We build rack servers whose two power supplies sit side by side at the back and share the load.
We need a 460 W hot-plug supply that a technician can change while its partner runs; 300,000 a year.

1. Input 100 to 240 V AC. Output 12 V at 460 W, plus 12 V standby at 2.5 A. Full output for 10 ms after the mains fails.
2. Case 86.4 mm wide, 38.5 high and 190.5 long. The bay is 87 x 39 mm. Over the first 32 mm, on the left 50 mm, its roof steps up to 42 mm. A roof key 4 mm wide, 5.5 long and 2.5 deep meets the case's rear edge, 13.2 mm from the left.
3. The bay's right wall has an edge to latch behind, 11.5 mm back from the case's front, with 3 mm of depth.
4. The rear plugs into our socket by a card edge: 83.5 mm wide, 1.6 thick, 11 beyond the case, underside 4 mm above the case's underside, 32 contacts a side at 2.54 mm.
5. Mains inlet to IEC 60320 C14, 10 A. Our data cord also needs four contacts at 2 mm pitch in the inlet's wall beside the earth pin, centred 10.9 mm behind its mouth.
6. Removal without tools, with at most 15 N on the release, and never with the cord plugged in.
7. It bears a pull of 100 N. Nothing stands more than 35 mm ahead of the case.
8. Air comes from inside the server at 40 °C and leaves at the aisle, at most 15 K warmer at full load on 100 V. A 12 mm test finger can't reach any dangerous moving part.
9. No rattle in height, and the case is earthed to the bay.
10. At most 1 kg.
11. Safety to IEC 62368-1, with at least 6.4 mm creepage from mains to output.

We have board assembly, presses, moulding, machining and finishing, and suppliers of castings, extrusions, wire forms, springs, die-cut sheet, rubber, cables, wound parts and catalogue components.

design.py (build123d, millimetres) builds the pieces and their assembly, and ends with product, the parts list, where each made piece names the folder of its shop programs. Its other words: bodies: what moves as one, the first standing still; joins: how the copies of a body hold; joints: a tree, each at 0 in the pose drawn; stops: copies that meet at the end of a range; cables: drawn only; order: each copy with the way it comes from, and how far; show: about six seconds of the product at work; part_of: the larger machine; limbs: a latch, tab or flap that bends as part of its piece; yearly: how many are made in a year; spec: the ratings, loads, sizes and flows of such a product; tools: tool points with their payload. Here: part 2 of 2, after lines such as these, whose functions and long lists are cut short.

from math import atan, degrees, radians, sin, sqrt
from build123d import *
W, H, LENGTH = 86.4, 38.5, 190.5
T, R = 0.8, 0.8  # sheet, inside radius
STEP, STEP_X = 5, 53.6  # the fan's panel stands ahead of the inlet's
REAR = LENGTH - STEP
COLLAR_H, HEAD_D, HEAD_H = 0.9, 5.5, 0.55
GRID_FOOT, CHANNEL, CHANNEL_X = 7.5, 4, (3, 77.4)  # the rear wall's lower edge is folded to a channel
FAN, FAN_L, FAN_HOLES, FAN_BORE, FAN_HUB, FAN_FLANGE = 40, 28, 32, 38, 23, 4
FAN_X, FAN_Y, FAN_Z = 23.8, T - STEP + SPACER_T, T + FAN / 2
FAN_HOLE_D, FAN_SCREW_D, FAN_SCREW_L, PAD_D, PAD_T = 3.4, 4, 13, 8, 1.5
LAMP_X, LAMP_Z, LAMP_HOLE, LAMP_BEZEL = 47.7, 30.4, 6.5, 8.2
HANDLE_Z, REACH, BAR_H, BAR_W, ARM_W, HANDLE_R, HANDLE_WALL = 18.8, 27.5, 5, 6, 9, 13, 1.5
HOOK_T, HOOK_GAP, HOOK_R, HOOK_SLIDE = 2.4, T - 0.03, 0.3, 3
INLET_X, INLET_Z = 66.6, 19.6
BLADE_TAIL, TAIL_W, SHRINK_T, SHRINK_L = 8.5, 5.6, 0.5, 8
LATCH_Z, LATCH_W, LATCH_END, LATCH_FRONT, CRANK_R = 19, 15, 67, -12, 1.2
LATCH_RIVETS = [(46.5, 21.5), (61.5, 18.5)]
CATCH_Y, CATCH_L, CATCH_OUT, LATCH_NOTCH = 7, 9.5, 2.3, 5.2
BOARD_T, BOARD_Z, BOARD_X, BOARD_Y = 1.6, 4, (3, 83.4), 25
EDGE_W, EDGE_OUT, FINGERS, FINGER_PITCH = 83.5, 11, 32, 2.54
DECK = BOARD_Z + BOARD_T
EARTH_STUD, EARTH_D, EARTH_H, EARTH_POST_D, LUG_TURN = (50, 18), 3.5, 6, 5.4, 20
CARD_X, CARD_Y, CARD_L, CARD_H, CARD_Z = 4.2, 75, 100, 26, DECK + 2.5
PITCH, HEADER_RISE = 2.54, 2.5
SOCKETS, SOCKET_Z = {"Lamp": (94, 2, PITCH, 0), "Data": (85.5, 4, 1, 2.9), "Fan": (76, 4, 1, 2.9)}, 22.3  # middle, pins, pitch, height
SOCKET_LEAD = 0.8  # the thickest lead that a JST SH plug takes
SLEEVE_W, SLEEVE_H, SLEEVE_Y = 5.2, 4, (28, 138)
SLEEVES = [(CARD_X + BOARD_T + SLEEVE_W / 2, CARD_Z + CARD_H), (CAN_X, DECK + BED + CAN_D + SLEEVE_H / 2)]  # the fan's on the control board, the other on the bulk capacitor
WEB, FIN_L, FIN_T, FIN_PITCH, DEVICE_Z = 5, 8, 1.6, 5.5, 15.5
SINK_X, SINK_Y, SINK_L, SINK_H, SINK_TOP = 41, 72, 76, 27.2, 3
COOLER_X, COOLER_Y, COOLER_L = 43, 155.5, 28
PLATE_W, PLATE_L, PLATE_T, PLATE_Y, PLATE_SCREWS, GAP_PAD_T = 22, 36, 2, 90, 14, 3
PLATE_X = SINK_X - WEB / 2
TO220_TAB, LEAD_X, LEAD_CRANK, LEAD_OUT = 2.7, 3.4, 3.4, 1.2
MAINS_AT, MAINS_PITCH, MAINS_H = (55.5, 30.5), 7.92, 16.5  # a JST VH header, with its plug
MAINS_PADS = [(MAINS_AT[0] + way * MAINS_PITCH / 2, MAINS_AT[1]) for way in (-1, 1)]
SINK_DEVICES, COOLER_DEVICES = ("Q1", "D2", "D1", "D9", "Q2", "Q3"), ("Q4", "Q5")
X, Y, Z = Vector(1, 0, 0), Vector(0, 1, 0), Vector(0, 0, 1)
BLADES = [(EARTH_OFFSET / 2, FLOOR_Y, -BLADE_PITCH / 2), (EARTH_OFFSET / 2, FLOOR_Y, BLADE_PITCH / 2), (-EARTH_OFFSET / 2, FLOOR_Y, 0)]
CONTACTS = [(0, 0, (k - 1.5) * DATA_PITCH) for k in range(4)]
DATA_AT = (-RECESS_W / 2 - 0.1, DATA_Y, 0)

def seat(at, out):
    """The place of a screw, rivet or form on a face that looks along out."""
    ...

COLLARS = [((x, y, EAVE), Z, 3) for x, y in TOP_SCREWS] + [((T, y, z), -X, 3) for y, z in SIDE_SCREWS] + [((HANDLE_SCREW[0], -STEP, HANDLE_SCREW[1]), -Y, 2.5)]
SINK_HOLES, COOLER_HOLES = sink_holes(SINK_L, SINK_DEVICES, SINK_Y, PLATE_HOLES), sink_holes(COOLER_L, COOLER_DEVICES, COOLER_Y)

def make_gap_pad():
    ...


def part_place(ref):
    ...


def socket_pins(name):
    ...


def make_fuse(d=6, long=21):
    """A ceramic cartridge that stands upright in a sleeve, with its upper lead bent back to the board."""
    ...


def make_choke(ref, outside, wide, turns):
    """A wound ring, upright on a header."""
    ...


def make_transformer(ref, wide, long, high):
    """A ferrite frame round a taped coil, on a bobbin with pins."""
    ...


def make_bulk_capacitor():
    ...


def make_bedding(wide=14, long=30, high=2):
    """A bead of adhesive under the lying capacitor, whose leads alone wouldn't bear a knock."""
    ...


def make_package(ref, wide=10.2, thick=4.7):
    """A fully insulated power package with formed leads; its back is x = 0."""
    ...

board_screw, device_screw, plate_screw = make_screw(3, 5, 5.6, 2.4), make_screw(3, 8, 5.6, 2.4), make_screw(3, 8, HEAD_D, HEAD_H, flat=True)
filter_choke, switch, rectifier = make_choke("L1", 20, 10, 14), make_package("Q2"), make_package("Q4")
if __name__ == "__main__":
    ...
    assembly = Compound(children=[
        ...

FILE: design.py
        Pos(PLATE_X, PLATE_Y, DECK + SINK_H + PLATE_T) * make_gap_pad(),  # Gap pad-1
        part_place("D1") * make_package("D1"),  # Upper diode pair-1
        part_place("D9") * make_package("D9"),  # Lower diode pair-1
        part_place("D2") * make_package("D2"),  # Boost diode-1
        part_place("Q1") * make_package("Q1"),  # Boost switch-1
        *[part_place(ref) * switch for ref in ("Q2", "Q3")],  # Switch

        *[part_place(ref) * rectifier for ref in COOLER_DEVICES],  # Rectifier
        *[part_place(ref) * seat((TO220_TAB, 0, DEVICE_Z), X) * device_screw for ref in SINK_DEVICES + COOLER_DEVICES],  # Device screw
        part_place("F1") * make_fuse(),  # Fuse-1
        *[part_place(ref) * filter_choke for ref in ("L1", "L2")],  # Filter choke
        part_place("L3") * make_choke("L3", 27, 14, 20),  # Boost choke-1
        part_place("L4") * make_transformer("L4", 20, 14, 18),  # Resonant choke-1
        part_place("L5") * make_choke("L5", 20, 10, 9),  # Output choke-1
        part_place("T1") * make_transformer("T1", 32, 28, 27),  # Main transformer-1
        part_place("T2") * make_transformer("T2", 20, 15, 21),  # Standby transformer-1
        part_place("T3") * make_transformer("T3", 9, 12, 11),  # Gate transformer-1
        part_place("C1") * make_bulk_capacitor(),  # Bulk capacitor-1
        part_place("C1") * make_bedding(),  # Bedding-1
    ])


def made(name, material, finish, **more):
    return {name: {"folder": name.lower().replace(" ", "_"), "material": material, "finish": finish, **more}}


def bought(name, what, finish=None, **more):
    return {name: {"bought": what, **({"finish": finish} if finish else {}), **more}}


def copies(name, count, first=1):
    return [f"{name}-{k}" for k in range(first, first + count)]


def male(length, d=3, pitch=0.5, head=0):
    return [{"male": True, "d": d, "pitch": pitch, "from": [0, 0, -head], "to": [0, 0, -length]}]


def female(at, way, d, depth):
    return {"male": False, "d": d, "pitch": {2.5: 0.45, 3: 0.5, 3.5: 0.6}[d], "from": at, "to": Vector(at) + way * depth}


def put(names, way=None, travel=40, **more):
    return {"put": [names] if isinstance(names, str) else names, **({"from": way, "travel": travel} if way else {}), **more}


def each(names, other, how):
    return [[name, other, how] for name in names]


def taps(holes):
    return [female(at, way, d, depth) for at, way, d, depth, tapped in holes if tapped]


def lead(d, colour, *stops):
    return {"d": d, "finish": f"{colour} plastic", "through": [["case", at, way] for at, way in stops]}


def loom(socket, pin):
    """A thin lead's way through its sleeve to its socket on the control board."""
    x, z = SLEEVES[socket != "Fan"]
    x, z = x + 1.1 * (1.5 - pin), z + {"Fan": 0, "Lamp": 0.55, "Data": -0.55}[socket]
    end = Vector(CARD_X + BOARD_T + SOCKETS[socket][3], CARD_Y + socket_pins(socket)[pin][0], CARD_Z + SOCKET_Z)
    turn = (end + (5, -2, 1.5), Y - Z) if socket == "Fan" else ((COOLER_X, end.Y, z), -X)
    return [*[((x, y, z), Y) for y in SLEEVE_Y], turn, (end, -X)]


EYES = [Vector(INLET_X, BLADE_TAIL - 3, INLET_Z) + at for at in BLADES]
LUG_WAY = X.rotate(Axis.Z, LUG_TURN)
CABLES = [
    lead(2.2, "brown", (EYES[0], Y), ((67, 31, 17), Z), ((59, 33.5, 27.5), -X), ((*MAINS_PADS[0], DECK + MAINS_H), -Z)),  # line, to the fuse
    lead(2.2, "blue", (EYES[1], Y), ((64, 28.5, 27), -X), ((*MAINS_PADS[1], DECK + MAINS_H), -Z)),
    lead(2.2, "green", (EYES[2], Y), (EYES[2] + Y * 5, Y), ((64, 30.5, 14), -Z), ((63, 25, 8.5), -Y - X / 2), (Vector(*EARTH_STUD, EARTH_H + 1.7) + LUG_WAY * 8, -LUG_WAY)),
    *[lead(SOCKET_LEAD, colour, ((FAN_X - 9.5 + 0.7 * k, FAN_Y + 1, FAN_Z + 5.5 + 0.8 * k), Z / 2 - X), ((8, FAN_Y + 1, FAN_Z + 8.5 + k), -X),
           ((4.9, 0, FAN_Z + 8.5 + k), Y), ((4.9, FAN_Y + FAN_L - 1, FAN_Z + 8.5 + k), Y), *loom("Fan", k)) for k, colour in enumerate(("black", "red", "yellow", "blue"))],
    *[lead(1, colour, ((LAMP_X, 4.4, LAMP_Z + (k - 0.5) * PITCH), Y), ((58, 19 + k, 34.5), X), *loom("Lamp", k))
      for k, colour in enumerate(("black", "red"))],
    *[lead(SOCKET_LEAD, "grey", (Vector(INLET_X - 4.5, 0, INLET_Z) + DATA_AT + at, -X), ((48 + k, 15, 27), Y + Z), ((58, 19 + k, 33), X), *loom("Data", k))
      for k, at in enumerate(CONTACTS)],
]
FAN_NAME = "fan 40 x 28 12 V 6 W 20 CFM 300 Pa"
WOUND = ["Filter choke-1", "Filter choke-2", "Boost choke-1", "Resonant choke-1", "Output choke-1", "Main transformer-1", "Standby transformer-1", "Gate transformer-1"]
ON_SINK, ON_COOLER = ["Boost switch-1", "Boost diode-1", "Upper diode pair-1", "Lower diode pair-1", "Switch-1", "Switch-2"], copies("Rectifier", 2)
STANDOFFS = copies("Standoff", 4) + ["Earth post-1"]
MAINS_BLADES = ["Blade-1", "Blade-2", "Earth blade-1"]
PIN_ROWS = ["Primary header-1", "Secondary header-1"]
LATCH_ROOT = LATCH_RIVETS[0][0] - 2.5
LATCH_SWING = degrees(atan((LATCH_NOTCH - T) / LATCH_ROOT))

product = {
    "name": "460 W hot-plug server power supply",
    "yearly": 300000,
    "part_of": "rack server",
    "pieces": {
        **made("Base", "galvanised steel DX51D", "zinc steel", threads=[female(at, -out, d, T + COLLAR_H) for at, out, d in COLLARS]),
        **made("Cover", "galvanised steel DX51D", "zinc steel"),
        **made("Clip", "stainless steel 304", "stainless steel", flexible=True),  # rolled half hard
        **made("Latch strip", "stainless steel 304", "stainless steel", flexible=True),  # rolled half hard
        **made("Latch pad", "PC-ABS V0", "#7d3442 plastic"),
        **made("Handle", "PA6-GF30 V0", "black plastic"),
        **made("Guard leg", "mild steel S235", "chrome"),
        **made("Outer ring", "mild steel S235", "chrome"),
        **made("Inner ring", "mild steel S235", "chrome"),
        **made("Fan pad", "PC V0", "black plastic"),
        **made("Inlet body", "PA6-GF30 V0", "#3f74b8 plastic"),
        **made("Blade", "brass C260", "nickel"),
        **made("Earth blade", "brass C260", "nickel"),
        **made("Data block", "PA6-GF30 V0", "black plastic"),
        **made("Data contact", "phosphor bronze", "gold"),
        **made("Liner", "PC V0", "black plastic", flexible=True),
        **made("Lid liner", "PC V0", "black plastic", flexible=True),
        **made("Main board", "FR4", "green"),
        **made("Control board", "FR4", "green"),
        **made("Primary sink", "aluminium 6063-T6", "aluminium", threads=taps(SINK_HOLES)),
        **made("Secondary sink", "aluminium 6063-T6", "aluminium", threads=taps(COOLER_HOLES)),
        **made("Heat plate", "copper", "copper"),
        **made("Gap pad", "silicone", "grey rubber"),  # a soft, ceramic-filled grade on glass cloth, 3 W/mK and 5 kV
        **bought("Fan frame", FAN_NAME, "black plastic", material="PBT-GF30 V0", grams=28),
        **bought("Fan rotor", FAN_NAME, "black plastic", material="PBT-GF30 V0", grams=17),
        **bought("Fan spacer", "self-adhesive spacer 4.2 x 6.3 x 0.8", "black plastic", material="PA6 V0"),
        **bought("Lamp", "LED 5", "#1f8a3a clear"),
        **bought("Lamp holder", "panel clip for a 5 mm LED", "black plastic", material="PA6 V0", flexible=True),
        **bought("Fan screw", "thread-forming fan screw 4 x 13, head 6.2", "nickel", material="steel", threads=male(FAN_SCREW_L, FAN_SCREW_D, -1.4)),
        # Every machine screw but the earth's, which has a toothed washer, is bought with a locking patch
        **bought("Handle screw", "ISO7045 M2.5x5", "nickel"),
        **bought("Board screw", "ISO7045 M3x5"),
        **bought("Device screw", "ISO7045 M3x8"),
        **bought("Case screw", "undercut countersunk screw M3 x 4", "zinc steel", material="steel", threads=male(4, head=HEAD_H)),
        **bought("Plate screw", "undercut countersunk screw M3 x 8", "zinc steel", material="steel", threads=male(8, head=HEAD_H)),
        **bought("Wall rivet", "countersunk tubular rivet 2.5 x 3", "zinc steel", material="steel", set=True),
        **bought("Earth screw", "pan head screw M3.5 x 6", "zinc steel", material="steel", threads=male(6, EARTH_D, 0.6)),
        **bought("Standoff", "self-clinching standoff M3 x 4 for sheet from 0.63", "zinc steel", material="steel", threads=[female((0, 0, BOARD_Z), -Z, 3, BOARD_Z)]),

        **bought("Earth post", "self-clinching standoff M3.5 x 6 for sheet from 0.63", "zinc steel", material="steel", threads=[female((0, 0, EARTH_H), -Z, EARTH_D, EARTH_H)]),
        **bought("Earth lug", "ring terminal M3.5, 1 mm2", "tin", material="copper"),
        **bought("Toothed washer", "toothed lock washer DIN 6797 A3.7", "zinc steel", material="spring steel"),
        **bought("Board foot", "FOOT 10x3"),
        **bought("Sleeve", "self-closing split wrap of polyester film 5 x 110, 4 kV", "black plastic", material="PET", flexible=True),
        **bought("Tail sleeve", "adhesive-lined heat-shrink sleeve 6 x 8, 600 V, UL 224 VW-1", "black rubber", material="rubber EPDM"),
        **bought("Bedding", "silicone adhesive, UL 94 V-0", "white rubber", material="silicone"),  # the chokes get a dab too
        **bought("Sink pin", "knurled solder pin 2 x 8", "tin", material="brass"),
        **bought("Primary header", "right-angle pin header 2 x 7, 2.54 mm", "black plastic", material="brass", grams=1),  # both rows are brass pins in a nylon block
        **bought("Secondary header", "right-angle pin header 2 x 10, 2.54 mm", "black plastic", material="brass", grams=2),
        **bought("Fuse", "ceramic fuse 5 x 20 with solder leads, T 8 A H 250 V, breaks 1500 A, sleeved", "black plastic", grams=2),
        # Watts are the losses at full load on 100 V mains, the hottest case
        **bought("Upper diode pair", "dual mains rectifier TO-220FP 600 V 10 A, common cathode, 4.2 W", "black plastic", grams=2),
        **bought("Lower diode pair", "dual mains rectifier TO-220FP 600 V 10 A, common anode, 4.2 W", "black plastic", grams=2),
        **bought("Boost diode", "silicon carbide diode TO-220FP 650 V 6 A, 1.8 W", "black plastic", grams=2),
        **bought("Boost switch", "MOSFET TO-220FP 600 V 31 A 99 milliohm, 5.7 W", "black plastic", grams=2),
        **bought("Switch", "MOSFET TO-220FP 600 V 20 A, 2.5 W", "black plastic", grams=2),
        **bought("Rectifier", "MOSFET TO-220FP 40 V 100 A, 2 W", "black plastic", grams=2),
        **bought("Filter choke", "common-mode choke 2 x 5 mH 6 A, 1 W", "copper", grams=16),
        **bought("Boost choke", "boost choke 800 uH 7 A, 3.5 W", "copper", grams=48),
        **bought("Resonant choke", "resonant choke 25 uH 4 A, 1 W", "#d9c22e plastic", grams=18),
        **bought("Output choke", "output choke 0.5 uH 45 A, 0.7 W", "copper", grams=20),
        **bought("Main transformer", "transformer PQ32 16:1:1 140 uH 460 VA, 4 W", "#d9c22e plastic", grams=95),
        **bought("Standby transformer", "flyback transformer EF20 12 V 35 VA, 0.8 W", "#d9c22e plastic", grams=13),
        **bought("Gate transformer", "gate drive transformer 1:1:1", "black plastic", grams=3),
        **bought("Bulk capacitor", "electrolytic capacitor 270 uF 450 V 105 C, 25 x 45", "#4a2a28 plastic", grams=36),
    },
    "bodies": {"case": ["Base-1"], "rotor": ["Fan rotor-1"]},
    "joins": [
        *each(STANDOFFS, "Base-1", "press"),  # clinched: the sheet flows into a groove under the head
        *each(copies("Wall rivet", 4), "Base-1", "stake"),
        *each(copies("Wall rivet", 2, 3), "Latch strip-1", "stake"),
        *each(copies("Clip", 2), "Cover-1", "weld"),  # two spot welds in the last 6 of the leaf
        ["Latch pad-1", "Latch strip-1", "overmould"],
        *[["Inlet body-1", name, "overmould"] for name in MAINS_BLADES],
        *[["Data block-1", name, "overmould"] for name in copies("Data contact", 4)],
        ["Data block-1", "Inlet body-1", "weld"],  # ultrasonic
        *[[leg, ring, "weld"] for leg in copies("Guard leg", 2) for ring in ("Outer ring-1", "Inner ring-1")],  # cross-wire resistance welds
        ["Lamp holder-1", "Base-1", "snap"],
        ["Lamp-1", "Lamp holder-1", "snap"],
        *each(copies("Sink pin", 2), "Primary sink-1", "press"),
        *each(copies("Sink pin", 2, 3), "Secondary sink-1", "press"),
        *each(WOUND + ON_SINK + ON_COOLER + PIN_ROWS + copies("Sink pin", 4) + ["Fuse-1", "Bulk capacitor-1"], "Main board-1", "solder"),
        *each(PIN_ROWS, "Control board-1", "solder"),
        ["Gap pad-1", "Heat plate-1", "glue"],
        ["Board foot-1", "Main board-1", "glue"],
        *each(["Main board-1", "Bulk capacitor-1"], "Bedding-1", "glue"),
        ["Sleeve-1", "Control board-1", "glue"],
        ["Sleeve-2", "Bulk capacitor-1", "glue"],
        *[[sleeve, blade, "glue"] for sleeve, blade in zip(copies("Tail sleeve", 3), MAINS_BLADES)],
        *each(copies("Fan spacer", 4), "Fan frame-1", "glue"),
        ["Liner-1", "Base-1", "glue"],
        ["Lid liner-1", "Cover-1", "glue"],
    ],
    "joints": [{"name": "fan", "type": "hinge", "on": "case", "moves": "rotor", "at": [FAN_X, FAN_Y + FAN_L / 2, FAN_Z], "axis": [0, -1, 0]}],
    # The strip bends along its whole free length, and doesn't hinge at its root
    "limbs": [{"name": "latch", "of": "Latch strip-1", "box": [[-15, -35, -10], [5, LATCH_ROOT, 10]], "at": [W - 1.5 * T, LATCH_ROOT, LATCH_Z], "axis": [0, 0, -1], "range": [0, LATCH_SWING], "with": ["Latch pad-1"]}],
    "stops": [{"joint": "latch", "at": LATCH_SWING, "between": ["latch", "Base-1"]}],
    "cables": CABLES,
    "spec": {
        "size": [REAR + EDGE_OUT + STEP + REACH, W + CATCH_OUT, T + FAN], "grams": 850, "watts": 460,
        "volts": 230,  # it takes 100 to 240 V
        "mates": [["Inlet body-1", "C14"], ["Fan frame-1", "fan 40"]],
        "swap": {"pull": [0, -1, 0], "grip": "Handle-1", "release": "latch", "tools": False},
        "air": {"in": [0, 1, 0], "watts": 54, "rise": 15},  # the loss on 100 V mains, with the fan's own
        "amps": {"Blade-1": 10, "Blade-2": 10, "Earth blade-1": 10},
        "loads": [{"on": "Handle-1", "newtons": 100, "way": [0, -1, 0]}, {"on": "Cover-1", "newtons": 30, "way": [0, -1, 0], "at": [W / 2, REAR, GRID_FOOT + 2]}],
    },
    "order": [
        # The pad, the data block and the inlet body are moulded round their metal, not pushed on
        {"group": "latch", "steps": [put("Latch strip-1"), put("Latch pad-1", -Y, 20)]},
        {"group": "data", "steps": [put(copies("Data contact", 4)), put("Data block-1", -X, 10)]},
        {"group": "inlet", "steps": [put(MAINS_BLADES), put("Inlet body-1", -Y, 30), put("@data", -X, 10), put(copies("Tail sleeve", 3), Y, 10)]},
        {"group": "fan", "steps": [put(["Fan frame-1", "Fan rotor-1"]), put(copies("Fan spacer", 4), -Y, 10)]},
        {"group": "guard", "steps": [put(["Outer ring-1", "Inner ring-1"]), put(copies("Guard leg", 2), -Y, 10)]},
        {"group": "cover", "steps": [put("Cover-1"), put(copies("Clip", 2), -Z), put("Lid liner-1", -Z)]},
        {"group": "primary sink", "steps": [put("Primary sink-1"), put(copies("Sink pin", 2), -Z, 10), put(ON_SINK, X, 20), put(copies("Device screw", 6), X, 20),
                                            put("Heat plate-1", Z, 10), put(copies("Plate screw", 2), Z, 10)]},
        {"group": "secondary sink", "steps": [put("Secondary sink-1"), put(copies("Sink pin", 2, 3), -Z, 10), put(ON_COOLER, -X, 20), put(copies("Device screw", 2, 7), -X, 20)]},
        {"group": "control", "steps": [put("Control board-1"), put(PIN_ROWS, X, 15)]},
        {"group": "board", "steps": [put("Main board-1"), put(WOUND + ["Fuse-1", "Bulk capacitor-1"], Z), put(["@primary sink"], Z), put(["@secondary sink"], Z), put("@control", Z),
                                     put("Bedding-1", in_place="poured"), put("Board foot-1", -Z, 10)]},
        put("Base-1"),
        put(STANDOFFS, -Z, 10),
        put(copies("Wall rivet", 2), X, 10),
        put("@latch", path=[[-3.5, 0, 0], [0, -80, 0]]),
        put(copies("Wall rivet", 2, 3), X, 10),
        put("Liner-1", path=[[0, 0, 3.4], [0, 170, 0]]),
        put("@board", path=[[0, 0, 1.5], [0, 170, 0]]),
        put(copies("Board screw", 4), Z),
        put("@inlet", Z),
        # Inlet and fan come with their leads and are plugged in, the lamp hangs on the control board's leads, and the sleeves are wrapped round them last
        put("Earth lug-1", Z),
        put("Toothed washer-1", Z),
        put("Earth screw-1", Z),
        put("Lamp holder-1", -Y, 10),
        put("Lamp-1", path=[[0, 9, 0], [0, 3, 0], [0, 0, 20]]),
        put("@fan", Z, 45),
        put(copies("Fan pad", 4), -Y, 10),
        put("@guard", -Y, 10),
        put(copies("Fan screw", 4), -Y, 20),
        put(copies("Sleeve", 2), Z, 10),
        put("Gap pad-1", Z, 10),
        put("@cover", Z, 45),
        put(copies("Case screw", 4), Z, 10),
        put(copies("Case screw", 2, 5), -X, 10),
        put("Handle-1", path=[[-HOOK_SLIDE, 0, 0], [0, -20, 0]]),
        put("Handle screw-1", -Y, 40),
    ],
    "show": [{"light": True, "seconds": 0.5}, {"move": {"fan": 2160}, "seconds": 3, "steady": True}, {"light": False, "seconds": 0.5},
             {"move": {"latch": LATCH_SWING}, "seconds": 1}, {"move": {"latch": 0}, "seconds": 1}],
}
